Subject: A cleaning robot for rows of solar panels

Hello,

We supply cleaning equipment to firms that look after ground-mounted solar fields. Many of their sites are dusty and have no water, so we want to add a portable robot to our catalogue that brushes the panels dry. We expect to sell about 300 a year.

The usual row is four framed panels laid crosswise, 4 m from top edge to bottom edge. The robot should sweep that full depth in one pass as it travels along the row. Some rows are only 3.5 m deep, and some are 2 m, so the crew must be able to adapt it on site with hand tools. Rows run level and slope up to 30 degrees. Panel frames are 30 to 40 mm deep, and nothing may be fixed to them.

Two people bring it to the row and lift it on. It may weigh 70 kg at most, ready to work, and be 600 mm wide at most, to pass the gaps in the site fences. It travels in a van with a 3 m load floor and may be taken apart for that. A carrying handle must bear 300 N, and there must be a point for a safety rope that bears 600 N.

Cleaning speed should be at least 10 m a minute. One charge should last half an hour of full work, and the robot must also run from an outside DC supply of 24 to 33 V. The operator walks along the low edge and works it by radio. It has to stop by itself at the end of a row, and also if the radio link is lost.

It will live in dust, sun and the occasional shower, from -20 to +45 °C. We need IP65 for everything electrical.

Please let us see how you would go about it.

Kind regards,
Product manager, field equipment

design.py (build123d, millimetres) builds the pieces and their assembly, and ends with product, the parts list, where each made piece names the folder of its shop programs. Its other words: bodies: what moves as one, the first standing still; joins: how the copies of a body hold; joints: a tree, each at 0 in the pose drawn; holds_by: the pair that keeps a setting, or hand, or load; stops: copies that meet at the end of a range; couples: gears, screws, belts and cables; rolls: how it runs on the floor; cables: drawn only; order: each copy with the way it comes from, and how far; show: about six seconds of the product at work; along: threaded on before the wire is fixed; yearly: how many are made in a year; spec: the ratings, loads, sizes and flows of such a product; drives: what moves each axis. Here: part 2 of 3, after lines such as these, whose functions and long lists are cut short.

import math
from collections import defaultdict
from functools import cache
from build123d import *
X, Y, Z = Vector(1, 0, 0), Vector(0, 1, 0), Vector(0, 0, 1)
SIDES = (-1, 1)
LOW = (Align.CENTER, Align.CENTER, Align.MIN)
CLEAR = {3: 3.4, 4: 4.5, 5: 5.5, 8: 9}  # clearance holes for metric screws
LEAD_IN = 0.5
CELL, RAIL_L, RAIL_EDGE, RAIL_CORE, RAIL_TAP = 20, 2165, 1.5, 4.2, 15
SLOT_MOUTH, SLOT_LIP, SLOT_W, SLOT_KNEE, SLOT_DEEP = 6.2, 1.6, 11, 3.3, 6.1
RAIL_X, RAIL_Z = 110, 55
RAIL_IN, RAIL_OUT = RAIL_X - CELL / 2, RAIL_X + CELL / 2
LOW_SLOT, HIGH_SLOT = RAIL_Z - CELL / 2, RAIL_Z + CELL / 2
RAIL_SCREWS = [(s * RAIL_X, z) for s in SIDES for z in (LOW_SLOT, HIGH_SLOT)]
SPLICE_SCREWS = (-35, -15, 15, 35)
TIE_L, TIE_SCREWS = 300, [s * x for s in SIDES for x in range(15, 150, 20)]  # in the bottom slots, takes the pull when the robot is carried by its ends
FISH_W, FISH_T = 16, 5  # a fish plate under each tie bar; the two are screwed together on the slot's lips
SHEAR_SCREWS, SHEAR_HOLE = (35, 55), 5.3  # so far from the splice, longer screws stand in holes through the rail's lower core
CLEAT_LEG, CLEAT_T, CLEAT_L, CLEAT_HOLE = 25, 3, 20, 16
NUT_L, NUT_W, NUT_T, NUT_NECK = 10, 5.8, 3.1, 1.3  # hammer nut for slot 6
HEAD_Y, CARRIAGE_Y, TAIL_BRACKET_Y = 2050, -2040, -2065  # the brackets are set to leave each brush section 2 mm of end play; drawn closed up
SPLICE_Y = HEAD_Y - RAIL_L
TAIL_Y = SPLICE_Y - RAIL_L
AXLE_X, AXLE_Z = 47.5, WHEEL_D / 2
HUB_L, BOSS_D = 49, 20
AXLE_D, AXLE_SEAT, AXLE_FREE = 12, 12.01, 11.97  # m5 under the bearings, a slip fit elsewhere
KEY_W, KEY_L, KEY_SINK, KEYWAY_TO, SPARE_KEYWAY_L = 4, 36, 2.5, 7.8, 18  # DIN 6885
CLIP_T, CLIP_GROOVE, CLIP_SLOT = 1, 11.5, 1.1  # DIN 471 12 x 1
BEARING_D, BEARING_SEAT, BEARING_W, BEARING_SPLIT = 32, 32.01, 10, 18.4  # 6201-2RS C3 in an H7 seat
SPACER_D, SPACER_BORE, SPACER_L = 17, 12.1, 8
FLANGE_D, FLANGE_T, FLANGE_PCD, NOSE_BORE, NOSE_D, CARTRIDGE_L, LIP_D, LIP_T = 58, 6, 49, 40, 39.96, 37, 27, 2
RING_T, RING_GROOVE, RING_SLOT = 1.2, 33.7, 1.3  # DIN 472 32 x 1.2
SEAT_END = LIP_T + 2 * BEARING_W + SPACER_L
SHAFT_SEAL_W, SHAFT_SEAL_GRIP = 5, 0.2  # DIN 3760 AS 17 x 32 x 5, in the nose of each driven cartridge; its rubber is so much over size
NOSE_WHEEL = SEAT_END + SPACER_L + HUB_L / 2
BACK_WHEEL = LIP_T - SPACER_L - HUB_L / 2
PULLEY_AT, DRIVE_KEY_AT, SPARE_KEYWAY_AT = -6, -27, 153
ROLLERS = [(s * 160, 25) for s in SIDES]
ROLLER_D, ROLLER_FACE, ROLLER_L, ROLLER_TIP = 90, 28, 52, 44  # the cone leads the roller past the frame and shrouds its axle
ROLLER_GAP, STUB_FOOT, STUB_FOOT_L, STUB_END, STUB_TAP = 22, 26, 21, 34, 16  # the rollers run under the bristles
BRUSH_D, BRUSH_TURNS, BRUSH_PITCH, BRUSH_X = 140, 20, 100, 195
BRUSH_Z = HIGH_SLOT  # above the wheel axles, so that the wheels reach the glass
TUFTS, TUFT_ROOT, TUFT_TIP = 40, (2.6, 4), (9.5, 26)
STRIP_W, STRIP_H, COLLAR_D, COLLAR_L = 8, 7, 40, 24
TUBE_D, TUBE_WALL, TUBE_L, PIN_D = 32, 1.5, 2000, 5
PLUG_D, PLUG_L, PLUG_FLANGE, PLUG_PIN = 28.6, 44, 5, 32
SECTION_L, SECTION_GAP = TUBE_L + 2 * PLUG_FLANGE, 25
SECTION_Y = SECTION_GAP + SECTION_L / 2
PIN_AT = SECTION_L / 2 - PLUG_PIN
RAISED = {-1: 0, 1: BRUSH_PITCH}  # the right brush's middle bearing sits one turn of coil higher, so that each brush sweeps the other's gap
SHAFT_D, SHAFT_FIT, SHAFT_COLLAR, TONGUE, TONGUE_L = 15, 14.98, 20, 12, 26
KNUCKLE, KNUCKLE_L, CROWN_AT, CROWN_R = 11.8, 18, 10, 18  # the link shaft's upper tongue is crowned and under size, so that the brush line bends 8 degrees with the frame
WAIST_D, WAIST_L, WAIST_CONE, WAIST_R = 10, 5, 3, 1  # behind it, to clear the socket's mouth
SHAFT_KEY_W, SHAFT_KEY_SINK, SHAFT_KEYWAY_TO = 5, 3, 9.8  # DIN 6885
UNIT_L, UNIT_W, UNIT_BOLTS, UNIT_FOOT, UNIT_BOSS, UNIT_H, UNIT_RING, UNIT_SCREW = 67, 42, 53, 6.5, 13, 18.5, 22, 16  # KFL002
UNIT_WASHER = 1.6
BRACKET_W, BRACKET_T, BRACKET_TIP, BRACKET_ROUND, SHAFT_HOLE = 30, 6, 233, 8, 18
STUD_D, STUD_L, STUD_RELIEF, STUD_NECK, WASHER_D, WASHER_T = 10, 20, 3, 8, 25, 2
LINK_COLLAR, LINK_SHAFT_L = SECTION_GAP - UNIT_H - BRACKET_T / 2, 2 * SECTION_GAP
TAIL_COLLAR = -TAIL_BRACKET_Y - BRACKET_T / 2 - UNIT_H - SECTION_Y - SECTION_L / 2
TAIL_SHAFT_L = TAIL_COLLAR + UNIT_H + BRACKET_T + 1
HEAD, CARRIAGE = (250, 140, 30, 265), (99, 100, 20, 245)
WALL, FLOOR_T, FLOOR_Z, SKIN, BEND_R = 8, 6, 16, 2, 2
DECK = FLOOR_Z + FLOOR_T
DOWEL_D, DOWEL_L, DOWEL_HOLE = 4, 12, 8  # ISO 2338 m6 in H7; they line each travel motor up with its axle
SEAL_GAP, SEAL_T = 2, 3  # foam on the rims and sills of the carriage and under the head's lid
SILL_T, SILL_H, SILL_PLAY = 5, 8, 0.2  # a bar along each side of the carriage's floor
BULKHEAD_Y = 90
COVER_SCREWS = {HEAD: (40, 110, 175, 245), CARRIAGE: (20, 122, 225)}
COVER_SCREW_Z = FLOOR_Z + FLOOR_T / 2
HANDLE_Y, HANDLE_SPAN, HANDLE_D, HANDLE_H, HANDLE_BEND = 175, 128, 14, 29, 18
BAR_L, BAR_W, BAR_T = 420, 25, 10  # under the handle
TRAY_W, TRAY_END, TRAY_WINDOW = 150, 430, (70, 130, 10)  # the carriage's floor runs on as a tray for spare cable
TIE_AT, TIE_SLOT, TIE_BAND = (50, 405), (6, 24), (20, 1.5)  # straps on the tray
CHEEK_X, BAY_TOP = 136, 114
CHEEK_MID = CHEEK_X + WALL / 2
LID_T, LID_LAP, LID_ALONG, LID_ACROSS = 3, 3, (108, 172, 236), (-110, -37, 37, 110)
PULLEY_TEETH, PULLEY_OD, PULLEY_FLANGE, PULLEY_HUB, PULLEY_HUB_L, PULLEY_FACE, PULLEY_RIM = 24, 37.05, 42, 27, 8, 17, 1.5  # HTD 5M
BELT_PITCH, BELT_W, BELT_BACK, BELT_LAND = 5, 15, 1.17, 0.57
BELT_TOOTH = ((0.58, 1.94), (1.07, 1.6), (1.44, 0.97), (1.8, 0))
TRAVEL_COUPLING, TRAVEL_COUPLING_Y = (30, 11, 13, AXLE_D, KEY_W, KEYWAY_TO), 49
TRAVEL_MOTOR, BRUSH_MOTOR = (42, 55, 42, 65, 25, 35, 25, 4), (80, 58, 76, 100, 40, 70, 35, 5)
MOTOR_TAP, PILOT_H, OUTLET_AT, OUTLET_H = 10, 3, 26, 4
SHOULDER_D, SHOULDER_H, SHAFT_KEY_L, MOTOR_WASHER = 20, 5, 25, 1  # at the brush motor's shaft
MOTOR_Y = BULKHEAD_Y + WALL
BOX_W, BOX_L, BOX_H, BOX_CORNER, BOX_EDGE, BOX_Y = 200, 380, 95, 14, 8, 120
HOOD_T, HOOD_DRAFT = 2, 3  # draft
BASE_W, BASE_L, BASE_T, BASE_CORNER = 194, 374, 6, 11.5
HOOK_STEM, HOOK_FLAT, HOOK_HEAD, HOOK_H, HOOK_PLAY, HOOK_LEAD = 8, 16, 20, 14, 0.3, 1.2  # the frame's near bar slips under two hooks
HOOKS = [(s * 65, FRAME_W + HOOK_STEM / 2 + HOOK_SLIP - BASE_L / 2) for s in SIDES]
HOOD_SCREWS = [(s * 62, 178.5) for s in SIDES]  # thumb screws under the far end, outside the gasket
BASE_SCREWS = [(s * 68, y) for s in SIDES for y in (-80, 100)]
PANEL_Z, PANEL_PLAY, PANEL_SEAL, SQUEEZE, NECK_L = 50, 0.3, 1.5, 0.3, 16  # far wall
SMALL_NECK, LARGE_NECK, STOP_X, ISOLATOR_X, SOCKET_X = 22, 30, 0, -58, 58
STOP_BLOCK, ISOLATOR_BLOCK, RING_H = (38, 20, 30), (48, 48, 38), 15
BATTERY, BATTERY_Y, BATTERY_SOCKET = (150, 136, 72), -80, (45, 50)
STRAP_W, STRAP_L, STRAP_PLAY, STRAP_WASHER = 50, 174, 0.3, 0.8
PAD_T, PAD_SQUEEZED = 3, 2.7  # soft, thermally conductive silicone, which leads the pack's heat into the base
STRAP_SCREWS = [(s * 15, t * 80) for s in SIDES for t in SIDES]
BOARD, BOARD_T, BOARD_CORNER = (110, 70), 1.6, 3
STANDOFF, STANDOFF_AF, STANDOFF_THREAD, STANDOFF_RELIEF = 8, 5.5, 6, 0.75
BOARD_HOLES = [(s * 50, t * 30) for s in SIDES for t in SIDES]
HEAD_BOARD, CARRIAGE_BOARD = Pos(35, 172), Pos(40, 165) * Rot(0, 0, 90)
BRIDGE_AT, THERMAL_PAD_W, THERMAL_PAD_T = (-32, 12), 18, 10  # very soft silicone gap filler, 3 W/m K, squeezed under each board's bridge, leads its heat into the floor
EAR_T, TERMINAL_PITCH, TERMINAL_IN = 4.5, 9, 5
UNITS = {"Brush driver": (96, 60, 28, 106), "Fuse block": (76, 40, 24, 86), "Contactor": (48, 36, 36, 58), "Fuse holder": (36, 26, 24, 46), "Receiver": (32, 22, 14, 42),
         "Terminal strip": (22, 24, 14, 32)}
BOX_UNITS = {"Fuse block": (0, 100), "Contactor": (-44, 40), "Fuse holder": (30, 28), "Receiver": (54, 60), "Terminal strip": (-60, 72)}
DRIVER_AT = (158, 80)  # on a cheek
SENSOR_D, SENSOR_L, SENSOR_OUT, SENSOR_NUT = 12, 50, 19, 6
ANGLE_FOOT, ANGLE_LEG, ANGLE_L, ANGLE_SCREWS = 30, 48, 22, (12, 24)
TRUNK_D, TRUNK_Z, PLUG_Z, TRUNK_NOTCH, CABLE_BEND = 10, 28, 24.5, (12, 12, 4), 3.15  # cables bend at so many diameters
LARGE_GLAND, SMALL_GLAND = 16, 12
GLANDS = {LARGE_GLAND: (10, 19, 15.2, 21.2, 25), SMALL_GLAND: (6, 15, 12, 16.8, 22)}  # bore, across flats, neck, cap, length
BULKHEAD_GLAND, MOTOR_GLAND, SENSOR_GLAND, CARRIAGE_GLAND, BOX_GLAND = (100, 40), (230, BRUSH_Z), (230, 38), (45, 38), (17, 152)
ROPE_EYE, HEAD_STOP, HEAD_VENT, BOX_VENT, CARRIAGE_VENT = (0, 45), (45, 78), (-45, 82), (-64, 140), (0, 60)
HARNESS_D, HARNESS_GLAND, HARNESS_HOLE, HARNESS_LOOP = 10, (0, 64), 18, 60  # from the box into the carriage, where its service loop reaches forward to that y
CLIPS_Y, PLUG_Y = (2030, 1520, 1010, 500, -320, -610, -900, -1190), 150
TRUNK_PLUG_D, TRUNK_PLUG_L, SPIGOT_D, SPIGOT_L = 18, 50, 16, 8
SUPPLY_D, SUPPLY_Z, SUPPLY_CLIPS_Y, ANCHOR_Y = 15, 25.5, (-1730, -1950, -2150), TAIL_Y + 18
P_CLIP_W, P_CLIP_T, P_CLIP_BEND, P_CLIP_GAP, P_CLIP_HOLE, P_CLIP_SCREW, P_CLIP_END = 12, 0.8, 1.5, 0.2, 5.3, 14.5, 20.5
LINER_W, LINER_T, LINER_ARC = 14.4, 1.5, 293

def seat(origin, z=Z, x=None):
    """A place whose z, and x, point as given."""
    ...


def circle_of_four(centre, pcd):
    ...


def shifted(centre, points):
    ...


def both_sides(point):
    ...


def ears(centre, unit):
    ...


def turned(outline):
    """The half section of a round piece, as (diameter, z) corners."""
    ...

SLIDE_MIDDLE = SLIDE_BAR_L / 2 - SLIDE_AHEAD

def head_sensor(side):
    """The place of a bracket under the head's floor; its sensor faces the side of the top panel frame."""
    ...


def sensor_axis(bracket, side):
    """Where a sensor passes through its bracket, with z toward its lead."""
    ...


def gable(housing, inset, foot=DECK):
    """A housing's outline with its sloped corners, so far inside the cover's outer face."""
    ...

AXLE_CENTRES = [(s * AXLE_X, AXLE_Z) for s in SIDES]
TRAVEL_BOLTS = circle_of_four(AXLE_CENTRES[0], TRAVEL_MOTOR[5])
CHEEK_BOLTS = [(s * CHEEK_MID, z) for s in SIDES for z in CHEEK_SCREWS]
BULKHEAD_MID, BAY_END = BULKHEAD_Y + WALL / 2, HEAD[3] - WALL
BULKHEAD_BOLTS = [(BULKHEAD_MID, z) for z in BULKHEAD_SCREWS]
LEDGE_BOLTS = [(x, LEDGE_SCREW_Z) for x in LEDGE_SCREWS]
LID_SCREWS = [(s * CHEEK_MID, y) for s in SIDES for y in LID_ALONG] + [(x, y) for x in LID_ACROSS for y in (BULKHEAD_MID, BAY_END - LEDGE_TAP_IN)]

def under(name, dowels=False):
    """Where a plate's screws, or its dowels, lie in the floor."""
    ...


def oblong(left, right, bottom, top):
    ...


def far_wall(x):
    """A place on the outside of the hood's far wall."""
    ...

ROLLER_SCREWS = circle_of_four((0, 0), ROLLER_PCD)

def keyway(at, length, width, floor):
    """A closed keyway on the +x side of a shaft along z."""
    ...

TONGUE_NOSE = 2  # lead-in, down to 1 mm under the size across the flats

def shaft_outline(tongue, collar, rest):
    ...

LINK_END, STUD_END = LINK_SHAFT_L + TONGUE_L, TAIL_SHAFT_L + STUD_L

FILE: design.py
SHAFTS = {"Link shaft": shaft_outline(KNUCKLE_L, LINK_COLLAR, [(SHAFT_FIT, LINK_END - TONGUE_NOSE), (SHAFT_FIT - 2 * TONGUE_NOSE, LINK_END), (0, LINK_END)]),
          "Tail shaft": shaft_outline(TONGUE_L, TAIL_COLLAR, [(SHAFT_FIT, TAIL_SHAFT_L - LEAD_IN), (SHAFT_FIT - 2 * LEAD_IN, TAIL_SHAFT_L), (STUD_NECK, TAIL_SHAFT_L), (STUD_NECK, TAIL_SHAFT_L + STUD_RELIEF),
                                                              (STUD_D, TAIL_SHAFT_L + STUD_RELIEF), (STUD_D, STUD_END - 1), (STUD_D - 2, STUD_END), (0, STUD_END)])}


def shaft(name, tongue_from):
    with BuildPart() as rod:
        revolve(turned(SHAFTS[name]), Axis.Z)
        with BuildSketch(Plane.XY.offset(tongue_from)):
            Circle(SHAFT_COLLAR / 2)
            Rectangle(TONGUE, TONGUE, mode=Mode.SUBTRACT)
        extrude(amount=TONGUE_L, mode=Mode.SUBTRACT)
    return rod.part


def make_link_shaft():
    with BuildPart() as rod:
        add(shaft("Link shaft", LINK_SHAFT_L))
        with BuildSketch(Plane.XZ) as waist:
            Polygon((WAIST_D / 2, 0), (WAIST_D / 2, -WAIST_L), (SHAFT_FIT / 2, -WAIST_L - WAIST_CONE), (SHAFT_COLLAR / 2, -WAIST_L - WAIST_CONE), (SHAFT_COLLAR / 2, 0), align=None)
            fillet(waist.vertices().sort_by_distance((0, 0))[0], WAIST_R)
        revolve(axis=Axis.Z, mode=Mode.SUBTRACT)
        for plane in (Plane.XZ, Plane.YZ):
            for s in SIDES:
                with BuildSketch(plane):
                    add(oblong(*sorted((0, s * SHAFT_COLLAR)), -KNUCKLE_L, -WAIST_L))
                    with Locations((s * (KNUCKLE / 2 - CROWN_R), -CROWN_AT)):
                        Circle(CROWN_R, mode=Mode.SUBTRACT)
                extrude(amount=SHAFT_COLLAR, both=True, mode=Mode.SUBTRACT)
    return rod.part


def make_tail_shaft():
    return shaft("Tail shaft", -TONGUE_L)


# ---------------------------------------------------------------- bought pieces

@cache
def brush_turn():
    """Filaments crimped in a steel strip: one turn of a right-handed coil."""
    bore, root = TUBE_D / 2 + 0.15, TUBE_D / 2 + STRIP_H - 2
    tip = math.sqrt((BRUSH_D / 2) ** 2 - (TUFT_TIP[0] / 2) ** 2)
    with BuildPart() as tuft:
        for r, size in ((root, TUFT_ROOT), (tip, TUFT_TIP)):
            with BuildSketch(Plane.YZ.offset(r)):
                Rectangle(*size)
        loft(ruled=True)
    with BuildPart() as turn:
        with BuildLine():
            Helix(BRUSH_PITCH, BRUSH_PITCH, bore)
        with BuildSketch(Plane.XZ):
            with Locations((bore, 0)):
                Rectangle(STRIP_H, STRIP_W, align=(Align.MIN, Align.CENTER))
        sweep(is_frenet=True)
        with Locations(*[Location((0, 0, BRUSH_PITCH * (k + 0.5) / TUFTS), 360 * (k + 0.5) / TUFTS) for k in range(TUFTS)]):
            add(tuft.part)
    return turn.part


def make_spiral_brush(more=0):
    """A right-handed coil with a collar at each end, for a tube that is so much longer than TUBE_L."""
    turn, turns = brush_turn(), BRUSH_TURNS + more // BRUSH_PITCH
    with BuildPart() as collar:
        Cylinder(COLLAR_D / 2, COLLAR_L)
        Hole(TUBE_D / 2 + 0.05)
        Cylinder(PIN_D / 2, COLLAR_D + 1, rotation=(90, 0, 0), mode=Mode.SUBTRACT)
    with BuildPart() as brush:
        with Locations(*[Location((0, 0, (k - turns / 2) * BRUSH_PITCH), 90) for k in range(turns)]):  # the strip passes beside the pins
            add(turn, clean=False)
        with Locations(*[(0, 0, s * (PIN_AT + more / 2)) for s in SIDES]):
            add(collar.part, clean=False)
    return brush.part


def make_left_hand_brush(more):
    with BuildPart() as brush:
        add(make_spiral_brush(more).mirror(Plane.YZ), clean=False)
    return brush.part


def make_shaft_seal():
    """Its air side, with the dust lip, lies on z = 0."""
    lip, rim, w = SPACER_D - SHAFT_SEAL_GRIP, BEARING_D + SHAFT_SEAL_GRIP, SHAFT_SEAL_W
    with BuildPart() as seal:
        revolve(turned([(rim - 1, 0), (rim, 0.5), (rim, w - 0.5), (rim - 1, w), (rim - 4, w), (rim - 4, 1.5), (lip + 3.5, 1.5), (lip + 3.5, w - 0.5), (lip + 2, w - 0.5),
                        (lip, w - 1.5), (lip + 2, 1.5), (lip, 0.7), (lip, 0.3), (lip + 2, 0)]), Axis.Z)
    return seal.part


def ring(outside, bore, height):
    with BuildPart() as piece:
        Cylinder(outside / 2, height, align=LOW)
        Hole(bore / 2)
    return piece.part


def make_screw(standard, d, length):
    head, high, key = {"ISO4762": {3: (5.5, 3, 2.5), 4: (7, 4, 3), 5: (8.5, 5, 4), 6: (10, 6, 5)}, "ISO7380": {3: (5.7, 1.65, 2), 4: (7.6, 2.2, 2.5), 5: (9.5, 2.75, 3), 8: (14, 4.4, 5)},
                       "ISO4026": {4: (4, 0, 2), 5: (5, 0, 2.5)}}[standard][d]
    crown = {"ISO4762": [(head, 0), (head, 0.9 * high), (0.9 * head, high)], "ISO7380": [(head, 0), (head, 0.15 * high), (0.9 * head, 0.4 * high), (0.7 * head, 0.8 * high), (0.5 * head, high)], "ISO4026": []}[standard]
    with BuildPart() as screw:
        revolve(turned([(0, -length), (0.76 * d, -length), (d, 0.12 * d - length), (d, 0), *crown, (0, high)]), Axis.Z)
        with BuildSketch(Plane.XY.offset(high)):
            RegularPolygon(key / 2, 6, major_radius=False)
        extrude(amount=-(0.55 * high or 2), mode=Mode.SUBTRACT)
    return screw.part


def make_countersunk_screw(length):
    """M4; the top of its head lies on z = 0."""
    with BuildPart() as screw:
        revolve(turned([(0, -length), (3.2, -length), (4, 0.4 - length), (4, -2.48), (8.96, 0), (0, 0)]), Axis.Z)
        with BuildSketch():
            RegularPolygon(1.25, 6, major_radius=False)
        extrude(amount=-1.8, mode=Mode.SUBTRACT)
    return screw.part


def make_thumb_screw():
    with BuildPart() as screw:
        revolve(turned([(0, -12), (4, -12), (5, -11.5), (5, 0), (10, 0), (10, 7.5), (19, 7.5), (20, 8), (20, 11), (19, 11.5), (0, 11.5)]), Axis.Z)
        with Locations((0, 0, 9.5)), PolarLocations(10, 57):
            Box(0.6, 0.6, 4, rotation=(0, 0, 45), mode=Mode.SUBTRACT)  # knurl
    return screw.part


def make_dowel():
    with BuildPart() as pin:
        Cylinder(DOWEL_D / 2, DOWEL_L, align=LOW)
        chamfer(pin.edges().filter_by(GeomType.CIRCLE), 0.4)
    return pin.part


def make_nut(d, flats, hexagon, height):
    with BuildPart() as nut:
        with BuildSketch():
            RegularPolygon(flats / 2, 6, major_radius=False)
        extrude(amount=hexagon)
        Cylinder(0.47 * flats, height, align=LOW)
        Hole(d / 2)
    return nut.part


def make_hammer_nut():
    with BuildPart() as nut:
        Box(NUT_W, NUT_L, NUT_T, align=(Align.CENTER, Align.CENTER, Align.MAX))
        chamfer(nut.edges().filter_by(Axis.X).group_by(Axis.Z)[0], 1)
        Box(NUT_W, NUT_W, NUT_NECK, align=LOW)
        Hole(2.5)
    return nut.part


def make_key(width, length):
    with BuildPart() as key:
        with BuildSketch(Plane.YZ):
            SlotOverall(length, width, rotation=90)
        extrude(amount=width)
    return key.part


def make_shaft_circlip():
    inner = CLIP_GROOVE / 2
    with BuildPart() as clip:
        with BuildSketch():
            with Locations((0, 0.4)):
                Circle(inner + 1.4)
            with Locations(*[(s * 3.35, -6.3) for s in SIDES]):
                RectangleRounded(3.4, 4.2, 1)
                Circle(0.85, mode=Mode.SUBTRACT)
            Circle(inner, mode=Mode.SUBTRACT)
            Rectangle(3.3, 2 * inner, align=(Align.CENTER, Align.MAX), mode=Mode.SUBTRACT)
        extrude(amount=CLIP_T)
    return clip.part


def make_bore_circlip():
    outer = RING_GROOVE / 2
    with BuildPart() as clip:
        with BuildSketch():
            Circle(outer)
            with Locations((0, -0.6)):
                Circle(outer - 2.6, mode=Mode.SUBTRACT)
            with Locations(*[(s * 5.8, -12.8) for s in SIDES]):
                Circle(2.6)
                Circle(1.25, mode=Mode.SUBTRACT)
            Rectangle(6.6, 2 * outer, align=(Align.CENTER, Align.MAX), mode=Mode.SUBTRACT)
        extrude(amount=RING_T)
    return clip.part


def make_spring_pin():
    with BuildPart() as pin:
        Cylinder(PIN_D / 2, COLLAR_D)
        chamfer(pin.edges().filter_by(GeomType.CIRCLE), 0.5)
        Hole(PIN_D / 2 - 1)
        Box(0.6, PIN_D, COLLAR_D, align=(Align.CENTER, Align.MAX, Align.CENTER), mode=Mode.SUBTRACT)
    return pin.part


def make_flange_housing():
    with BuildPart() as housing:
        with BuildSketch():
            Circle(UNIT_W / 2)
            with GridLocations(UNIT_BOLTS, 0, 2, 1):
                Circle((UNIT_L - UNIT_BOLTS) / 2)
            make_hull()
        extrude(amount=UNIT_FOOT)
        Cylinder(UNIT_W / 2 - 2, UNIT_BOSS, align=LOW)
        Hole(UNIT_RING / 2 + 0.1)
        with GridLocations(UNIT_BOLTS, 0, 2, 1):
            Hole(3.5)
    return housing.part


def make_flange_insert():
    with BuildPart() as insert:
        revolve(turned([(SHAFT_D, 2), (UNIT_RING, 2), (UNIT_RING, UNIT_H), (SHAFT_D, UNIT_H)]), Axis.Z)
        with Locations(seat((0, 0, UNIT_SCREW), Y)):
            Cylinder(2, UNIT_RING, align=LOW, mode=Mode.SUBTRACT)
    return insert.part


def keyed_bore(bore, key, to, length, screw_at):
    """A bore with its keyway and the hole of the M4 set screw over the key."""
    with BuildPart() as room:
        Cylinder(bore / 2, length, align=LOW)
        Box(to, key, length, align=(Align.MIN, Align.CENTER, Align.MIN))
        with Locations(seat((0, 0, screw_at), X)):
            Cylinder(2, 2 * bore, align=LOW)
    return room.part


PULLEY_L = PULLEY_HUB_L + PULLEY_FACE + 2 * PULLEY_RIM


def make_pulley(flanged):
    """The flanged one guides the belt; it slides off the plain one."""
    with BuildPart() as pulley:
        with BuildSketch(Plane.XY.offset(PULLEY_HUB_L)):
            Circle(PULLEY_OD / 2)
            with PolarLocations(PULLEY_OD / 2, PULLEY_TEETH):
                RectangleRounded(4.3, 3.2, 1.4, mode=Mode.SUBTRACT)
        extrude(amount=PULLEY_L - PULLEY_HUB_L)
        if flanged:
            with Locations((0, 0, PULLEY_HUB_L), (0, 0, PULLEY_L - PULLEY_RIM)):
                Cylinder(PULLEY_FLANGE / 2, PULLEY_RIM, align=LOW)
        Cylinder(PULLEY_HUB / 2, PULLEY_HUB_L, align=LOW)
        add(keyed_bore(AXLE_D, KEY_W, KEYWAY_TO, PULLEY_L, PULLEY_HUB_L / 2), mode=Mode.SUBTRACT)
    return pulley.part


def make_belt():
    radius, half_loop = PULLEY_TEETH * BELT_PITCH / (2 * math.pi), 2 * AXLE_X + PULLEY_TEETH * BELT_PITCH / 2

    def on_loop(s, rise):
        laps, s = divmod(s, half_loop)
        turn = max(s - 2 * AXLE_X, 0) / radius
        x, y = min(s, 2 * AXLE_X) - AXLE_X + (radius + rise) * math.sin(turn), (radius + rise) * math.cos(turn)
        return (-x, -y) if laps % 2 else (x, y)

    tooth = [(-u, deep) for u, deep in BELT_TOOTH[::-1]] + list(BELT_TOOTH)
    inside = [on_loop(k * BELT_PITCH + u, -BELT_LAND - deep) for k in range(round(2 * half_loop / BELT_PITCH)) for u, deep in tooth]
    with BuildPart() as belt:
        with BuildSketch():
            SlotCenterToCenter(2 * AXLE_X, 2 * (radius + BELT_BACK))
            Polygon(*inside[::-1], align=None, mode=Mode.SUBTRACT)
        extrude(amount=BELT_W / 2, both=True)
    return belt.part


def sectors(d, angle, middles):
    with BuildSketch() as fan:
        for middle in middles:
            Polygon((0, 0), *[(d * math.cos(math.radians(middle + s * angle / 2)), d * math.sin(math.radians(middle + s * angle / 2))) for s in SIDES], align=None)
        Circle(d / 2, mode=Mode.INTERSECT)
    return fan.sketch


def make_coupling_hub(d, length, jaws, bore, key, to):
    with BuildPart() as hub:
        Cylinder(d / 2, length, align=LOW)
        with BuildSketch(Plane.XY.offset(length)):
            add(sectors(d, 36, (30, 150, 270)))
            Circle(0.31 * d, mode=Mode.SUBTRACT)
        extrude(amount=jaws - 1)
        add(keyed_bore(bore, key, to, length, length / 2), mode=Mode.SUBTRACT)
    return hub.part


def make_spider(d, length, jaws, bore, key, to):
    with BuildPart() as spider:
        with BuildSketch():
            add(sectors(d, 24, range(0, 360, 60)))
            Circle(0.3 * d)
            Circle(bore / 2 + 0.5, mode=Mode.SUBTRACT)
        extrude(amount=jaws)
    return spider.part


def make_gearbox(motor, shaft_d):
    d, length, _, _, pilot, pcd, _, screw = motor
    with BuildPart() as box:
        Cylinder(d / 2, length, align=(Align.CENTER, Align.CENTER, Align.MAX))
        Cylinder(pilot / 2 - 0.02, PILOT_H, align=LOW)
        with Locations(*circle_of_four((0, 0), pcd)):
            Hole(screw / 2, depth=MOTOR_TAP)
        Cylinder(shaft_d / 2 + 0.1, 2 * MOTOR_TAP, mode=Mode.SUBTRACT)
    return box.part


def outlet(motor):
    """The mouth of a motor's lead outlet: in the brush motor's rear cap, on the travel motor's side."""
    end = -motor[1] - motor[3]
    return seat((0, 0, end - OUTLET_H), -Z) if motor == BRUSH_MOTOR else seat((motor[2] / 2 + OUTLET_H, 0, end + OUTLET_AT), X)


def make_motor(motor):
    gearbox, d, length = motor[1:4]
    front, end = -gearbox, -gearbox - length
    with BuildPart() as can:
        revolve(turned([(0, front), (d, front), (d, end + 16), (d - 4, end + 16), (d - 4, end + 2), (d - 8, end), (0, end)]), Axis.Z)  # the rear cap covers the Hall encoder
        with Locations(outlet(motor)):
            Cylinder(6, 2 * OUTLET_H, align=(Align.CENTER, Align.CENTER, Align.MAX))
    return can.part


def motor_shaft(length, d, key, key_length):
    with BuildPart() as rod:
        with Locations((0, 0, -MOTOR_TAP)):
            Cylinder(d / 2 - 0.01, length + MOTOR_TAP, align=LOW)
        chamfer(rod.edges().group_by(Axis.Z)[-1], LEAD_IN)
        add(keyway(length - key_length / 2 - 1, key_length, key, KEY_TOP[d] - key))
    return rod.part


def make_travel_motor_shaft():
    return motor_shaft(TRAVEL_MOTOR[6], AXLE_D, KEY_W, TRAVEL_COUPLING[1])


def make_brush_motor_shaft():
    with BuildPart() as rod:
        add(motor_shaft(BRUSH_MOTOR[6], SHAFT_D, SHAFT_KEY_W, SHAFT_KEY_L))
        with Locations((0, 0, -MOTOR_TAP)):
            Cylinder(SHOULDER_D / 2, MOTOR_TAP + SHOULDER_H, align=LOW)
    return rod.part


KEY_TOP = {AXLE_D: AXLE_D / 2 - KEY_SINK + KEY_W, SHAFT_D: SHAFT_D / 2 - SHAFT_KEY_SINK + SHAFT_KEY_W}


def make_handle():
    with BuildPart() as handle:
        with BuildLine(Plane.XZ):
            FilletPolyline((-HANDLE_SPAN / 2, 0), (-HANDLE_SPAN / 2, HANDLE_H), (HANDLE_SPAN / 2, HANDLE_H), (HANDLE_SPAN / 2, 0), radius=HANDLE_BEND)
        with BuildSketch():
            with Locations((-HANDLE_SPAN / 2, 0)):
                Circle(HANDLE_D / 2)
        sweep()
        with GridLocations(HANDLE_SPAN, 0, 2, 1):
            Cylinder(2.5, 10, align=LOW, mode=Mode.SUBTRACT)
    return handle.part


def make_rope_eye():
    with BuildPart() as eye:
        revolve(turned([(0, -13), (8, -13), (8, 0), (20, 0), (20, 3), (14, 6), (0, 6)]), Axis.Z)
        with Locations((0, 0, 18.1)):
            Torus(14, 4, rotation=(90, 0, 0))
    return eye.part


def make_carriage_seal():
    with BuildPart() as tape:
        with BuildSketch():
            add(gable(CARRIAGE, SKIN + SEAL_GAP - SEAL_T))
            add(gable(CARRIAGE, SKIN + SEAL_GAP, 0), mode=Mode.SUBTRACT)
        extrude(amount=WALL)
    return tape.part


def make_side_seal():
    with BuildPart() as strip:
        Box(SEAL_T, CARRIAGE[3] - 2 * WALL, SILL_H, align=LOW)
    return strip.part


def make_gland(d):
    bore, flats, neck, cap, length = GLANDS[d]
    with BuildPart() as gland:
        revolve(turned([(bore, -WALL), (d, -WALL), (d, 0), (neck, 0), (neck, 5.5), (cap, 5.5), (cap, length - 6), (neck, length), (bore, length)]), Axis.Z)
        with BuildSketch():
            RegularPolygon(flats / 2, 6, major_radius=False)
            Circle(bore / 2, mode=Mode.SUBTRACT)
        extrude(amount=3.5)
    return gland.part


def make_breather():
    with BuildPart() as vent:
        revolve(turned([(0, 3), (7, 3), (7, -WALL), (SMALL_GLAND, -WALL), (SMALL_GLAND, 0), (16, 0), (16, 7), (14, 8), (0, 8)]), Axis.Z)
        with BuildSketch():
            RegularPolygon(8.5, 6, major_radius=False)
            Circle(SMALL_GLAND / 2, mode=Mode.SUBTRACT)
        extrude(amount=4)
    return vent.part


def make_cable_strap():
    """Through its slot in the tray, round the tray's edge and over the trunk."""
    width, thick = TIE_BAND
    near = TIE_AT[0] + TIE_SLOT[0] / 2
    with BuildPart() as strap:
        with BuildSketch(Plane.XZ) as loop:
            add(oblong(near - thick, TRAY_W / 2 + thick, FLOOR_Z - thick, TRUNK_Z + TRUNK_D / 2 + thick))
            fillet(loop.vertices(), thick)
            add(oblong(near, TRAY_W / 2, FLOOR_Z, TRUNK_Z + TRUNK_D / 2), mode=Mode.SUBTRACT)
        extrude(amount=width / 2, both=True)
    return strap.part


P_CLIP_AXIS = P_CLIP_T + LINER_T + SUPPLY_D / 2


def make_p_clip_band():
    """It stands on z = 0 with the lead along y and its screw at +x."""
    loop, bend, upper = P_CLIP_AXIS - P_CLIP_T / 2, P_CLIP_BEND + P_CLIP_T / 2, 1.5 * P_CLIP_T + P_CLIP_GAP
    fall = math.degrees(math.asin((P_CLIP_AXIS - upper - bend) / (loop + bend)))
    knee = (loop + bend) * math.cos(math.radians(fall))
    with BuildPart() as band:
        with BuildLine(Plane.XZ) as path:
            Line((P_CLIP_END, P_CLIP_T / 2), (0, P_CLIP_T / 2))
            CenterArc((0, P_CLIP_AXIS), loop, -90, -270 - fall)
            CenterArc((knee, upper + bend), bend, 180 - fall, 90 + fall)
            Line((knee, upper), (P_CLIP_END, upper))
        with BuildSketch(Plane((P_CLIP_END, 0, P_CLIP_T / 2), x_dir=Y, z_dir=-X)):
            Rectangle(P_CLIP_W, P_CLIP_T)
        sweep(path=path.line)
        with Locations((P_CLIP_SCREW, 0)):
            Hole(P_CLIP_HOLE / 2)
    return band.part


def make_p_clip_liner():
    with BuildPart() as liner:
        with BuildSketch(Plane.YZ):
            add(oblong(-LINER_W / 2, LINER_W / 2, P_CLIP_T, P_CLIP_T + LINER_T))
        revolve(axis=Axis((0, 0, P_CLIP_AXIS), Y), revolution_arc=LINER_ARC)
    return liner.part


def make_cable_clip(d, height):
    """Twists into a slot; z points out of the rail, x along it."""
    drop = RAIL_Z - CELL - height
    with BuildPart() as clip:
        with BuildSketch(Plane.YZ):
            with Locations((0, -SLOT_LIP)):
                Rectangle(NUT_L, 1.6, align=(Align.CENTER, Align.MAX))
                Rectangle(NUT_W, SLOT_LIP + drop, align=(Align.CENTER, Align.MIN))
            Rectangle(14, 1.5, align=(Align.CENTER, Align.MIN))
            with Locations((0, drop)):
                Circle(d / 2 + 1.8)
                Circle(d / 2, mode=Mode.SUBTRACT)
                Rectangle(0.6 * d, d, align=(Align.CENTER, Align.MIN), mode=Mode.SUBTRACT)
        extrude(amount=NUT_W / 2, both=True)
    return clip.part


def make_trunk_connector(mate):
    """The plug (mate -1) has the threaded spigot, the socket (1) the bore for it."""
    with BuildPart() as half:
        revolve(turned([(0, mate * SPIGOT_L), (SPIGOT_D, mate * SPIGOT_L), (SPIGOT_D, 0), (TRUNK_PLUG_D + 2, 0), (TRUNK_PLUG_D + 2, 10), (TRUNK_PLUG_D, 10), (TRUNK_PLUG_D, TRUNK_PLUG_L - 12),
                        (12, TRUNK_PLUG_L), (0, TRUNK_PLUG_L)]), Axis.Z)
    return half.part


def terminal(name, k, row=-1):
    """The head of a unit's k-th terminal screw."""
    length, width, height, _ = UNITS[name]
    return Vector((k - ((length - 4) // TERMINAL_PITCH - 1) / 2) * TERMINAL_PITCH, row * (width / 2 - TERMINAL_IN), height - 2)


def make_unit(name):
    """An electric unit with two fixing ears and a row of screw terminals along its -y edge; the fuse block's minus bar and the strip's second row lie along the other."""
    length, width, height, span = UNITS[name]
    with BuildPart() as unit:
        with BuildSketch():
            RectangleRounded(span + 10, min(width, 30), 3)
        extrude(amount=EAR_T)
        Box(length, width, height, align=LOW)
        for row in SIDES if name in ("Fuse block", "Terminal strip") else (-1,):
            with Locations((0, row * width / 2, height)):
                Box(length - 4, 4 * TERMINAL_IN, 8, mode=Mode.SUBTRACT)
            with Locations(*[terminal(name, k, row) for k in range((length - 4) // TERMINAL_PITCH)]):
                Cylinder(3, 2, align=(Align.CENTER, Align.CENTER, Align.MAX))
        with GridLocations(span, 0, 2, 1):
            Hole(CLEAR[4] / 2)
    return unit.part


def make_battery():
    with BuildPart() as pack:
        Box(*BATTERY, align=LOW)
        fillet(pack.edges(), 4)
        with Locations((BATTERY_SOCKET[0], BATTERY[1] / 2, BATTERY_SOCKET[1])):
            Box(34, 12, 12)  # keyed socket for power and charging
    return pack.part


def make_sensor():
    with BuildPart() as sensor:
        revolve(turned([(0, 0), (SENSOR_D, 0), (SENSOR_D, SENSOR_L - 8), (8, SENSOR_L), (0, SENSOR_L)]), Axis.Z)
    return sensor.part


def make_standoff():
    down = (Align.CENTER, Align.CENTER, Align.MAX)
    with BuildPart() as standoff:
        Cylinder(0.59 * STANDOFF_AF, STANDOFF, align=LOW)
        chamfer(standoff.edges().filter_by(GeomType.CIRCLE), 0.08 * STANDOFF_AF)
        with BuildSketch():
            RegularPolygon(STANDOFF_AF / 2, 6, major_radius=False, rotation=30)
        extrude(amount=STANDOFF, mode=Mode.INTERSECT)
        with Locations((0, 0, STANDOFF)):
            Cylinder(1.5, STANDOFF_THREAD, align=down, mode=Mode.SUBTRACT)
        Cylinder(1.175, STANDOFF_RELIEF, align=down)
        with Locations((0, 0, -STANDOFF_RELIEF)):
            Cylinder(1.5, STANDOFF_THREAD - STANDOFF_RELIEF, align=down)
        chamfer(standoff.edges().group_by(Axis.Z)[0], 0.3)
    return standoff.part


def panel_front(outline, neck=SMALL_NECK):
    """What a panel unit shows outside the wall, with its threaded neck."""
    with BuildPart() as front:
        revolve(turned([(0, -NECK_L), (neck, -NECK_L), (neck, 0), *outline]), Axis.Z)
    return front.part


def make_stop_button():
    return panel_front([(29.5, 0), (29.5, 11), (20, 11), (20, 20), (40, 24), (40, 33), (30, 38), (0, 39)])


def make_isolator_knob():
    with BuildPart() as knob:
        add(panel_front([(34, 0), (34, 6), (24, 8), (24, 12), (0, 12)]))
        with BuildSketch(Plane.XY.offset(12)):
            SlotOverall(32, 8, rotation=90)
        extrude(amount=14)
    return knob.part


def make_supply_socket():
    return panel_front([(38, 0), (38, 3), (32, 3), (32, 16), (25, 16), (25, 6), (0, 6)], LARGE_NECK)

def make_socket_cap():
    with BuildPart() as cap:
        revolve(turned([(32, 6), (37, 6), (37, 18), (35, 19), (0, 19), (0, 16), (32, 16)]), Axis.Z)
    return cap.part


def make_panel_back(neck, block=None):
    """The fixing ring of a panel unit, with its contact block if it has one."""
    with BuildPart() as back:
        Cylinder(neck / 2 + 3.5, RING_H if block else 6, align=LOW)
        if block:
            with Locations((0, 0, RING_H)):
                Box(*block, align=LOW)
        Cylinder(neck / 2, RING_H - 1, align=LOW, mode=Mode.SUBTRACT)
    return back.part


# ---------------------------------------------------------------- where the copies sit, in the order in which they go in

PLACES, BODIES, JOINS, JOINTS, COUPLES, DRIVES, ROLLING = defaultdict(list), defaultdict(list), [], [], [], [], []
BODIES["frame"] = []
ON_GLASS = Pos(0, 0, ROLLER_GAP + ROLLER_L - FLOOR_Z)  # the glass lies this high, so that the edge rollers end at z = 0
AT_HEAD, AT_CARRIAGE = Pos(0, HEAD_Y, 0), Pos(0, CARRIAGE_Y, 0)
AT_BOX = AT_CARRIAGE * Pos(0, BOX_Y, CARRIAGE[1])
FLIP = Rot(180, 0, 0)


def copy(piece, place, body="frame"):
    PLACES[piece].append(ON_GLASS * place)
    BODIES[body].append(f"{piece}-{len(PLACES[piece])}")
    return BODIES[body][-1]


def along(place):
    return Plane(place).z_dir


def put(names, way=Z, travel=30):
    return {"put": [names] if isinstance(names, str) else names, "from": [round(v, 4) for v in way], "travel": travel}


def fit(piece, places, body="frame", travel=30):
    """Copies that go in along their own z, as screws do."""
    return put([copy(piece, p, body) for p in places], along(places[0]), travel)


def group(name, steps, way, travel):
    return [{"group": name, "steps": steps}, put("@" + name, way, travel)]


def join(kind, *names):
    JOINS.append([*names, kind])


def hinge(name, on, place):
    JOINTS.append({"name": name, "type": "hinge", "on": on, "moves": name, "at": list((ON_GLASS * place).position), "axis": [abs(round(v)) for v in along(place)]})


def upright(station, back):
    """The place of a plate that stands across the rails, with its back at that y."""
    return station * seat((0, back, 0), -Y, X)


def facing(station, points, y, way):
    return [station * seat((x, y, z), way, Z) for x, z in points]


def lying(station, points, z, way=Z):
    return [station * seat((x, y, z), way, X) for x, y in points]


def set_screw(hub, z, radius, body):
    return fit("Set screw M4x5", [hub * seat((radius + 5, 0, z), X)], body)


def circlip(frame, z, side, body):
    return put(copy("Shaft circlip", frame * Pos(0, 0, z + min(side, 0) * CLIP_T), body), along(frame) * side, 190)


def key(frame, z, body):
    return put(copy("Axle key", frame * Pos(AXLE_D / 2 - KEY_SINK, 0, z), body), Plane(frame).x_dir)


def sealant(*names):
    join("glue", *names)  # a bead of sealant that stays soft and parts by hand; the screws hold the joint


def bearings(rod, frame, inside, outside):
    """Two bearings with their spacers, pressed on an axle. Gives the steps and the outer rings."""
    steps, rings = [], []
    for z in (LIP_T, SEAT_END - BEARING_W):
        inner, outer = copy("Bearing inner ring", frame * Pos(0, 0, z), inside), copy("Bearing outer ring", frame * Pos(0, 0, z), outside)
        join("press", inner, rod)
        rings.append(outer)
        steps.append(put([inner, outer], along(frame), 180))
        if z == LIP_T:
            steps += [fit(name, [frame * Pos(0, 0, LIP_T + BEARING_W)], owner, 180) for name, owner in (("Axle spacer", inside), ("Outer spacer", outside))]
    return steps, rings


def cartridge(kind, frame, body, on, wall=None):
    """An axle in its two bearings and cartridge, screwed from the nose's side to a plate; sealed to it if that is the wall of a sealed housing."""
    hinge(body, on, frame)
    out, rod, housing = along(frame), copy(kind, frame, body), copy("Bearing cartridge", frame, on)
    if wall:
        sealant(housing, wall)
    steps = [put(rod)]
    if kind == "Drive axle":
        steps.append(circlip(frame, LIP_T, -1, body))
    steps += [*bearings(rod, frame, body, on)[0], put(housing, -out, 110), fit("Bore circlip", [frame * Pos(0, 0, SEAT_END)], on, 150)]
    if kind == "Drive axle":
        sleeve, seal = copy("Seal sleeve", frame * Pos(0, 0, SEAT_END), body), copy("Shaft seal", frame * Pos(0, 0, SEAT_END + RING_T + SHAFT_SEAL_W) * FLIP, on)
        join("glue", sleeve, rod)  # retaining compound, which also closes the way under the sleeve
        join("press", seal, housing)
        steps += [put(sleeve, out, 150), put(seal, out, 150)]
    return [*group(body, steps, -out, 190), fit("Screw M4x16", lying(frame, circle_of_four((0, 0), FLANGE_PCD), FLANGE_T + WALL), on)]


def edge_roller(frame, body):
    hinge(body, "frame", frame)
    stub, hub = copy("Roller axle", frame), copy("Roller hub", frame, body)
    steps, rings = bearings(stub, frame, "frame", body)
    for outer in rings:
        join("press", outer, hub)
    steps = [put(hub), *steps, fit("Bore circlip", [frame * Pos(0, 0, SEAT_END)], body), put(stub, Z, 40), circlip(frame, SEAT_END, 1, "frame"),
             fit("Edge roller", [frame], body, 40), fit("Countersunk screw M4x16", lying(frame, ROLLER_SCREWS, 0, -Z), body)]
    return [*group(body, steps, -Z, 30), fit("Button screw M8x20", [frame * Pos(0, 0, -ROLLER_GAP - FLOOR_T) * FLIP])]


def wheels(frame, body, side, count):
    """Keys, wheels and circlip on the nose (1) or flange (-1) side of a cartridge; a single wheel also has a spacer, where a driven pair has the seal's sleeve."""
    way, first = along(frame) * side, NOSE_WHEEL if side > 0 else BACK_WHEEL
    steps = [put(copy("Axle spacer", frame * Pos(0, 0, SEAT_END if side > 0 else LIP_T - SPACER_L), body), way, 150)] if count == 1 else []
    for k in range(count):
        z = first + side * k * HUB_L
        hub, tyre = (copy(piece, frame * Pos(0, 0, z), body) for piece in ("Wheel hub", "Tyre"))
        join("overmould", tyre, hub)  # the hub lies in the tyre's mould, so the two come as one
        steps += [key(frame, z, body), *group(hub, [put(hub), put(tyre, way, HUB_L)], way, 140)]
    if side > 0:
        ROLLING.append([body, tyre])
    return steps + [circlip(frame, z + side * HUB_L / 2, side, body)]


def coupling_hub(place, body):
    return [fit("Travel coupling hub", [place], body, 40), set_screw(place, TRAVEL_COUPLING[1] / 2, KEY_TOP[AXLE_D], body)]


def gear_motor(name, place, body, on):
    """Gives its gearbox, can and shaft."""
    case, can, output = copy(name + " gearbox", place, on), copy(name + " motor", place, on), copy(name + " motor shaft", place, body)
    rated, peak, rpm = (5, 10, 40) if name == "Travel" else (7, 14, 300)
    DRIVES.append({"joint": body, "by": [case, output], "rated": rated, "peak": peak, "speed": 6 * rpm})
    return [case, can, output]


def motor_place(station, centre, y):
    return facing(station, [centre], y, -Y)[0]


def travel_motor(station, end, on, sealed_to=None):
    """The gear motor with its half of the coupling, screwed to the bulkhead."""
    place, body = motor_place(station, AXLE_CENTRES[0], MOTOR_Y), end + " left axle"
    motor = gear_motor("Travel", place, body, on)
    if sealed_to:
        sealant(motor[0], sealed_to)
    return [put(motor, Y, 60), fit("Screw M4x16", facing(station, TRAVEL_BOLTS, BULKHEAD_Y, -Y), on), *coupling_hub(place * Pos(0, 0, TRAVEL_MOTOR[6] - TRAVEL_COUPLING[1]), body)]


def brush_motor(side):
    """It is screwed to the face itself, and its shaft carries the brush's upper end."""
    centre, body = (side * BRUSH_X, BRUSH_Z), BRUSHES[side]
    place, bolts = motor_place(AT_HEAD, centre, WALL), circle_of_four(centre, BRUSH_MOTOR[5])
    hinge(body, "frame", place)
    return [{"put": gear_motor("Brush", place, body, "frame"), "path": [[0, 40, 0], [0, 40, 130]]},
            fit("Washer M5", facing(AT_HEAD, bolts, 0, -Y)), fit("Screw M5x16", facing(AT_HEAD, bolts, -MOTOR_WASHER, -Y))]


def axle_frames(station, back, end):
    return {f"{end} {side} axle": place for side, place in zip(("left", "right"), facing(station, AXLE_CENTRES, back + FLANGE_T, -Y))}


def travel_gear(station, end, on, face=None):
    """Two driven axles in a face plate, with the belt between them."""
    axles, steps, pulleys, screws = axle_frames(station, WALL, end), [], [], []
    for (body, frame), pulley in zip(axles.items(), ("Flanged pulley", "Plain pulley")):
        steps += [*cartridge("Drive axle", frame, body, on, face), key(frame, DRIVE_KEY_AT, body)]
        place = frame * Pos(0, 0, PULLEY_AT) * FLIP
        pulleys.append(copy(pulley, place, body))
        screws.append(set_screw(place, PULLEY_HUB_L / 2, KEY_TOP[AXLE_D], body))
    belt = copy("Belt", upright(station, WALL + FLANGE_T - PULLEY_AT + PULLEY_HUB_L + PULLEY_RIM + PULLEY_FACE / 2) * Pos(0, AXLE_Z, 0), on)
    left, right = axles
    COUPLES.append({"follows": right, "drive": left, "between": pulleys[::-1], "belt": belt})
    steps += group(end + " belt", [put(pulleys), {"put": [belt], "in_place": "wound"}], Y, 50) + screws  # the endless belt is slipped over the pulleys
    coupling = facing(station, AXLE_CENTRES[:1], TRAVEL_COUPLING_Y, Y)[0]
    return [*steps, *coupling_hub(coupling, left), fit("Travel coupling spider", [coupling * Pos(0, 0, TRAVEL_COUPLING[1])], left)]


def flange_bearing(place, body, kind, shaft_place):
    """A flange unit on a plate, and the shaft that is pushed into it up to its collar."""
    way, bolts = along(place), [(s * UNIT_BOLTS / 2, 0) for s in SIDES]
    return [put([copy("Flange housing", place), copy("Flange insert", place, body)], way), fit("Washer M6", lying(place, bolts, UNIT_FOOT)),
            fit("Screw M6x14", lying(place, bolts, UNIT_FOOT + UNIT_WASHER)),
            put(copy(kind, shaft_place, body), way, 90), fit("Set screw M4x5", [place * seat((0, SHAFT_FIT / 2 + 5, UNIT_SCREW), Y)], body)]


def cleat(heel, across, ahead, body):
    """A cleat with one leg across the frame and the other along a rail; also the places of its slot nut and screw."""
    name = copy("Cleat", seat(heel, across.cross(ahead), across), body)
    hole = Vector(heel) + ahead * CLEAT_HOLE
    return name, seat(hole - across * SLOT_LIP, across, Y), seat(hole + across * CLEAT_T, across)


def cleat_pair(x, y, z, thickness, across):
    """Two cleats bolted to the faces of a plate. Gives the steps for that, the names of the two slot nuts, and the step for the slot screws."""
    pair = [cleat((x, y + t * thickness / 2, z), across, Y * t, "frame") for t in (1, -1)]
    hole, reach = Vector(x, y, z) + across * CLEAT_HOLE, Y * (thickness / 2 + CLEAT_T)
    steps = [put(pair[0][0], Y), put(pair[1][0], -Y), fit("Screw M5x20", [seat(hole + reach, Y)]), fit("Nut M5", [seat(hole - reach, -Y)])]
    return steps, [copy("Hammer nut", nut) for _, nut, _ in pair], fit("Button screw M5x8", [screw for _, _, screw in pair])


def brush_bracket(side, y, kind, brush_end, rail_end):
    body, way = BRUSHES[side], X * side
    bolted, nuts, screws = cleat_pair(side * RAIL_OUT, y, LOW_SLOT, BRACKET_T, way)
    steps = [put(copy("Brush bracket", seat((0, y + side * BRACKET_T / 2, BRUSH_Z), -Y * side, way))), *bolted,
             *flange_bearing(seat((side * BRUSH_X, y + BRACKET_T / 2, BRUSH_Z), Y, -X), body, kind, seat((side * BRUSH_X, brush_end, BRUSH_Z), -Y, Z))]
    if kind == "Tail shaft":
        end = seat((side * BRUSH_X, brush_end - TAIL_SHAFT_L, BRUSH_Z), -Y, Z)
        steps += [fit("Tail washer", [end], body), fit("Lock nut M10", [end * Pos(0, 0, WASHER_T)], body)]
    travel = y - rail_end + 80
    return [put(nuts[0], -Y, travel), *group(f"{body} {kind}", steps, -Y, travel), put(nuts[1], -Y, travel), screws]


def brush_section(side, half, upper_plug):
    """The upper (1) or lower (-1) section of a brush."""
    more = -half * RAISED[side]
    end = (SECTION_L + more) / 2
    body, place = BRUSHES[side], seat((side * BRUSH_X, half * SECTION_Y + RAISED[side] / 2, BRUSH_Z), Y, Z)
    tube, coil = [copy(piece, place, body) for piece in SECTIONS[more]]
    steps = [put(tube), put(coil, Y, 2 * end)]
    for t, turn, kind in ((-1, Rot(), "Brush plug"), (1, FLIP, upper_plug)):
        plug = copy(kind, place * Pos(0, 0, t * end) * turn, body)
        pin = copy("Spring pin", place * seat((0, 0, t * (end - PLUG_PIN)), Y), body)
        join("press", pin, plug)
        steps += [put(plug, Y * t, 50), put(pin, X, 100)]
    return group(tube, steps, -Y, 60)


def unit(name, place, body="frame"):
    return [fit(name, [place], body), fit("Screw M4x10", lying(place, ears((0, 0), name), EAR_T), body)]


def board(place, floor, body="frame"):
    pad = copy("Thermal pad", place * Pos(*BRIDGE_AT), body)
    join("glue", pad, floor)
    return [fit("Standoff", lying(place, BOARD_HOLES, 0), body), put(pad), fit("Control board", [place * Pos(0, 0, STANDOFF)], body),
            fit("Screw M3x6", lying(place, BOARD_HOLES, STANDOFF + BOARD_T), body)]


def sensor(station, bracket, side, body):
    place, axis = station * bracket(side), station * sensor_axis(bracket, side)
    return [put(copy("Sensor bracket", place, body), Plane(place).y_dir), fit("Button screw M4x8", [place * seat((x, SKIN, 0), Y) for x in ANGLE_SCREWS], body, 50),
            put(copy("Row-end sensor", axis * Pos(0, 0, -SENSOR_OUT), body), -along(axis), 60),
            *[fit("Sensor nut", [axis * turn * Pos(0, 0, SKIN / 2)], body, 35) for turn in (Rot(), FLIP)]]


def panel_unit(front, back, seal, wall, thickness, body):
    return [fit(seal, [wall], body), fit(front, [wall * Pos(0, 0, PANEL_SEAL - SQUEEZE)], body), fit(back, [wall * Pos(0, 0, -thickness) * FLIP], body)]


def to_floor(name, station, floor, body):
    """A plate's dowels and then its screws, from below."""
    steps = []
    if under(name, True):
        steps.append(put([copy("Dowel", place, body) for place in lying(station, under(name, True), FLOOR_Z)], -Z))
        for dowel in steps[0]["put"]:
            join("press", dowel, floor)
    return steps + [fit("Countersunk screw M4x16", lying(station, under(name), FLOOR_Z, -Z), body)]


def along_sides(piece, offset):
    """A copy on each side of the carriage's floor, with its middle so far outside the line of the plates' rims."""
    return [copy(piece, AT_CARRIAGE * Pos(s * (CARRIAGE[0] - SKIN - SEAL_GAP + offset), CARRIAGE[3] / 2, DECK), "carriage") for s in SIDES]


def carriage_seals(floor, sills, face, back):
    """Sealant under face and back and at the sills' ends; foam tape over face and back and along the sills."""
    tapes, strips = [copy("Carriage seal", upright(AT_CARRIAGE, y), "carriage") for y in (WALL, CARRIAGE[3])], along_sides("Carriage side seal", SEAL_T / 2)
    for wall in (face, back):
        sealant(wall, floor)
    for pair in (*zip(tapes + strips, (face, back, *sills)), *[(sill, floor) for sill in sills]):
        join("glue", *pair)
    return [put(tapes, Z, 140), *[put(strip, X * s) for strip, s in zip(strips, SIDES)]]


def cover_screws(station, housing, body):
    return [fit("Button screw M3x10", [station * seat((s * housing[0], y, COVER_SCREW_Z), X * s) for y in COVER_SCREWS[housing]], body) for s in SIDES]


BRUSHES = {-1: "left brush", 1: "right brush"}
# Tube and coil of a brush section, by how much longer than TUBE_L they are. The brushes turn opposite ways, and so both screw the dust down the slope
SECTIONS = {0: ("Brush tube", "Spiral brush"), -BRUSH_PITCH: ("Short brush tube", "Short left-hand brush"), BRUSH_PITCH: ("Long brush tube", "Long left-hand brush")}


def on_cheek(side, point, outside):
    """A place on a cheek's outer or inner face, with z pointing away from it."""
    return seat((side * (CHEEK_X + WALL * outside), *point), X * (side if outside else -side), Y * side)


def head_steps():
    face, wall, deck = copy("Head face", upright(AT_HEAD, WALL)), copy("Head bulkhead", upright(AT_HEAD, MOTOR_Y)), copy("Head floor", AT_HEAD * Pos(0, 0, FLOOR_Z))
    steps = [put(face), put([copy("Rail", seat((s * RAIL_X, HEAD_Y, RAIL_Z), -Y, X)) for s in SIDES], -Y), fit("Screw M5x20", facing(AT_HEAD, RAIL_SCREWS, WALL, Y)), *travel_gear(AT_HEAD, "top", "frame")]
    motor = [put(wall), *travel_motor(AT_HEAD, "top", "frame", wall), fit("Cable gland", facing(AT_HEAD, both_sides(BULKHEAD_GLAND), BULKHEAD_Y, -Y))]
    steps += [put(deck, -Z), *to_floor("Head face", AT_HEAD, deck, "frame"), *group("head motor", motor, Y, 210), *to_floor("Head bulkhead", AT_HEAD, deck, "frame")]
    back, sill, cheeks = copy("Head back", upright(AT_HEAD, HEAD[3])), copy("Head sill", AT_HEAD * Pos(0, BAY_END, BAY_TOP)), []
    for side in SIDES:
        cheeks.append(copy("Head cheek", AT_HEAD * seat((side * CHEEK_MID - WALL / 2, 0, 0), X, Y)))
        fitted = [put(cheeks[-1]), *unit("Brush driver", AT_HEAD * on_cheek(side, DRIVER_AT, False)),
                  *[fit(gland, [AT_HEAD * on_cheek(side, at, True)]) for gland, at in (("Cable gland", MOTOR_GLAND), ("Small gland", SENSOR_GLAND))]]
        steps += [*group(cheeks[-1], fitted, Z, 130), fit("Button screw M5x20", [AT_HEAD * on_cheek(side, at, True) for at in BULKHEAD_BOLTS])]
    steps += [fit("Button screw M5x20", facing(AT_HEAD, CHEEK_BOLTS, 0, -Y)), *to_floor("Head cheek", AT_HEAD, deck, "frame"), *board(AT_HEAD * Pos(0, 0, DECK) * HEAD_BOARD, deck)]
    for side, name, frame in zip(SIDES, ("left", "right"), lying(AT_HEAD, ROLLERS, FLOOR_Z - ROLLER_GAP, -Z)):
        steps += sensor(AT_HEAD, head_sensor, side, "frame") + edge_roller(frame, name + " edge roller") + brush_motor(side)
    rear = [put(back), put(sill, -Y), fit("Button screw M4x16", facing(AT_HEAD, LEDGE_BOLTS, HEAD[3], Y)), fit("Rope eye", facing(AT_HEAD, [ROPE_EYE], HEAD[3], Y)),
            fit("Breather", facing(AT_HEAD, [HEAD_VENT], HEAD[3], Y)), *panel_unit("Stop button", "Stop contacts", "Panel seal", AT_HEAD * seat((HEAD_STOP[0], HEAD[3], HEAD_STOP[1]), Y, X), WALL, "frame")]
    for pair in ((wall, deck), (back, deck), (sill, back), *[(cheek, other) for cheek in cheeks for other in (deck, wall, back)]):
        sealant(*pair)
    gasket, lid, lid_z = copy("Lid gasket", AT_HEAD * Pos(0, 0, BAY_TOP)), copy("Bay lid", AT_HEAD * Pos(0, 0, BAY_TOP + SEAL_GAP)), BAY_TOP + SEAL_GAP + LID_T
    top = AT_HEAD * Pos(0, HANDLE_Y, HEAD[1])
    shield = [put(copy("Head cover", AT_HEAD)), fit("Handle", [top]), put(copy("Handle bar", top * Pos(0, 0, -SKIN - BAR_T)), -Z, 130),
              fit("Screw M5x20", lying(top, [(s * HANDLE_SPAN / 2, 0) for s in SIDES], -SKIN - BAR_T, -Z), travel=130)]
    steps += [*group("head back", rear, Y, 60), fit("Button screw M5x20", facing(AT_HEAD, CHEEK_BOLTS, HEAD[3], Y)), *to_floor("Head back", AT_HEAD, deck, "frame"),
              put(gasket), put(lid), fit("Button screw M4x12", lying(AT_HEAD, LID_SCREWS, lid_z)), *group("head cover", shield, Z, 140), *cover_screws(AT_HEAD, HEAD, "frame")]
    for body, frame in axle_frames(AT_HEAD, WALL, "top").items():
        steps += wheels(frame, body, 1, 2)
    return steps


def slot_place(side, y, slot):
    """The mouth of a rail's "top", "inner" or "bottom" slot."""
    x, z, way = {"top": (RAIL_X, RAIL_Z + CELL, Z), "inner": (RAIL_IN, HIGH_SLOT, X * -side), "bottom": (RAIL_X, RAIL_Z - CELL, -Z)}[slot]
    return seat((side * x, y, z), way, Y)


def cable_clips(side, rail, piece, stations, rail_end):
    steps = []
    for y in stations:
        name = copy(piece, slot_place(side, y, "bottom"))
        join("clamp", name, rail)
        steps.append(put(name, -Y, y - rail_end + 20))
    return steps


def trunk_connector(side, rail):
    steps = cable_clips(side, rail, "Plug clip", [PLUG_Y + TRUNK_PLUG_L / 2], SPLICE_Y)
    halves = [copy(name, seat((side * RAIL_X, PLUG_Y, PLUG_Z), way)) for name, way in (("Trunk socket", Y), ("Trunk plug", -Y))]
    join("clamp", halves[0], steps[0]["put"][0])
    return [*steps, put(halves[0], -Y, 60), put(halves[1], -Y)]


def middle_steps():
    steps, support, nuts, screws = [], [put(copy("Middle support", upright(Pos(), WALL / 2)))], [], []
    for side, rail in zip(SIDES, ("Rail-1", "Rail-2")):
        steps += cable_clips(side, rail, "Cable clip", [y for y in CLIPS_Y if y > PLUG_Y], SPLICE_Y) + trunk_connector(side, rail)
        steps += brush_section(side, 1, "Drive plug") + brush_bracket(side, RAISED[side], "Link shaft", RAISED[side] + SECTION_GAP, SPLICE_Y)
        bolted, pair, slot_screws = cleat_pair(side * RAIL_IN, 0, HIGH_SLOT, WALL, X * -side)
        support, nuts, screws = support + bolted, nuts + pair, screws + [slot_screws]
    steps += [put(nuts, -Y, 160), *group("middle support", support, Z, 80), *screws]
    for body, frame in axle_frames(Pos(), WALL / 2, "middle").items():
        steps += cartridge("Middle axle", frame, body, "frame") + wheels(frame, body, 1, 1) + wheels(frame, body, -1, 1)
    return steps


def splice_steps():
    """For a 2.0 m row the lower rails and sections and the middle support stay off, and carriage, lower brackets and cross member go on the upper rails."""
    splices, ties = ([slot_place(side, SPLICE_Y, slot) for slot in slots for side in SIDES] for slots in (("inner", "top"), ("bottom",)))
    bars, travel = [copy(name, p * Pos(0, 0, -SLOT_LIP)) for name, places in (("Splice bar", splices), ("Tie bar", ties)) for p in places], TIE_L / 2 + 20
    steps = [put(bars, -Y, travel), put([copy("Rail", seat((s * RAIL_X, TAIL_Y, RAIL_Z), Y, -X)) for s in SIDES], -Y, travel)]
    for p in ties:
        steps += [fit("Fish plate", [p]), *[fit(name, lying(p, [(x, 0) for x in TIE_SCREWS if (abs(x) in SHEAR_SCREWS) == long], FISH_T))
                                            for name, long in (("Button screw M5x20", True), ("Button screw M5x10", False))]]
    steps += [fit("Set screw M5x8", lying(p, [(x, 0) for x in SPLICE_SCREWS], 8 - SLOT_DEEP)) for p in splices]
    for side, rail in zip(SIDES, ("Rail-3", "Rail-4")):
        steps += cable_clips(side, rail, "Cable clip", [y for y in CLIPS_Y if y < PLUG_Y], TAIL_Y) + brush_section(side, -1, "Brush plug")
    return steps + cable_clips(1, "Rail-4", "Supply clip", SUPPLY_CLIPS_Y, TAIL_Y)


def box_steps():
    """The open box on the carriage's cover."""
    body, deck = "carriage", AT_BOX * Pos(0, 0, BASE_T)
    lid, base, pad = copy("Carriage cover", AT_CARRIAGE, body), copy("Box base", AT_BOX, body), copy("Battery pad", deck * Pos(0, BATTERY_Y, 0), body)
    join("glue", pad, base)
    sealant(base, lid)
    steps = [put(lid), put(base), fit("Button screw M4x8", lying(AT_BOX, BASE_SCREWS, -SKIN, -Z), body, 100), fit("Cable gland", [deck * Pos(*HARNESS_GLAND)], body),
             fit("Cable gland", lying(AT_BOX, both_sides(BOX_GLAND), 0, -Z), body), fit("Breather", lying(AT_BOX, [BOX_VENT], 0, -Z), body),
             put([copy("Hood hook", place, body) for place in lying(deck, HOOKS, HOOK_H, -Z)]), fit("Screw M4x20", lying(deck, HOOKS, HOOK_H), body)]
    for name, centre in BOX_UNITS.items():
        steps += unit(name, deck * Pos(*centre), body)
    return steps + [put(pad), fit("Battery", [deck * Pos(0, BATTERY_Y, PAD_SQUEEZED)], body), fit("Battery strap", [deck * Pos(0, BATTERY_Y, 0)], body, 90),
                    *[fit(name, lying(deck, shifted((0, BATTERY_Y), STRAP_SCREWS), z), body, 90) for name, z in (("Washer M4", SKIN), ("Button screw M4x8", SKIN + STRAP_WASHER))]]


def hood_steps():
    """The hood goes on last, when all is wired: tilted, pushed back under its hooks, lowered and screwed down by hand."""
    body, deck = "carriage", AT_BOX * Pos(0, 0, BASE_T)
    hood, frame, gasket = copy("Hood", AT_BOX, body), copy("Hood frame", deck, body), copy("Box gasket", deck, body)
    join("glue", frame, hood)
    join("glue", gasket, frame)
    inserts = fit("Insert M5", lying(deck, HOOD_SCREWS, 0, -Z), body)
    for insert in inserts["put"]:
        join("press", insert, frame)  # knurled, and melted in hot
    backing = fit("Backing plate", [AT_BOX * far_wall(0) * Pos(0, 0, -HOOD_T) * FLIP], body)
    join("glue", *backing["put"], hood)
    steps = [put(hood), backing, put(frame, -Z), inserts, put(gasket, -Z)]
    for *pieces, x in (("Stop button", "Stop contacts", "Panel seal", STOP_X), ("Isolator knob", "Isolator contacts", "Panel seal", ISOLATOR_X), ("Supply socket", "Socket ring", "Socket seal", SOCKET_X)):
        steps += panel_unit(*pieces, AT_BOX * far_wall(x), HOOD_T + SKIN, body)
    steps.append(fit("Socket cap", [AT_BOX * far_wall(SOCKET_X) * Pos(0, 0, PANEL_SEAL - SQUEEZE)], body))
    tilt = {"at": list((ON_GLASS * deck * Pos(0, -BASE_L / 2, 0)).position), "axis": [1, 0, 0], "angle": 1.1}
    screws = [copy("Thumb screw", place, body) for place in lying(AT_BOX, HOOD_SCREWS, 0, -Z)]
    return [{"group": "hood", "steps": steps}, {"put": ["@hood"], "turn": tilt, "path": [[0, -5, 0], [0, -5, 100]]}, {"put": screws, "path": [[0, 0, -15], [0, 60, -15], [0, 60, 130]]}]


CARRIAGE_MIDDLE = CARRIAGE_Y + SLIDE_MIDDLE
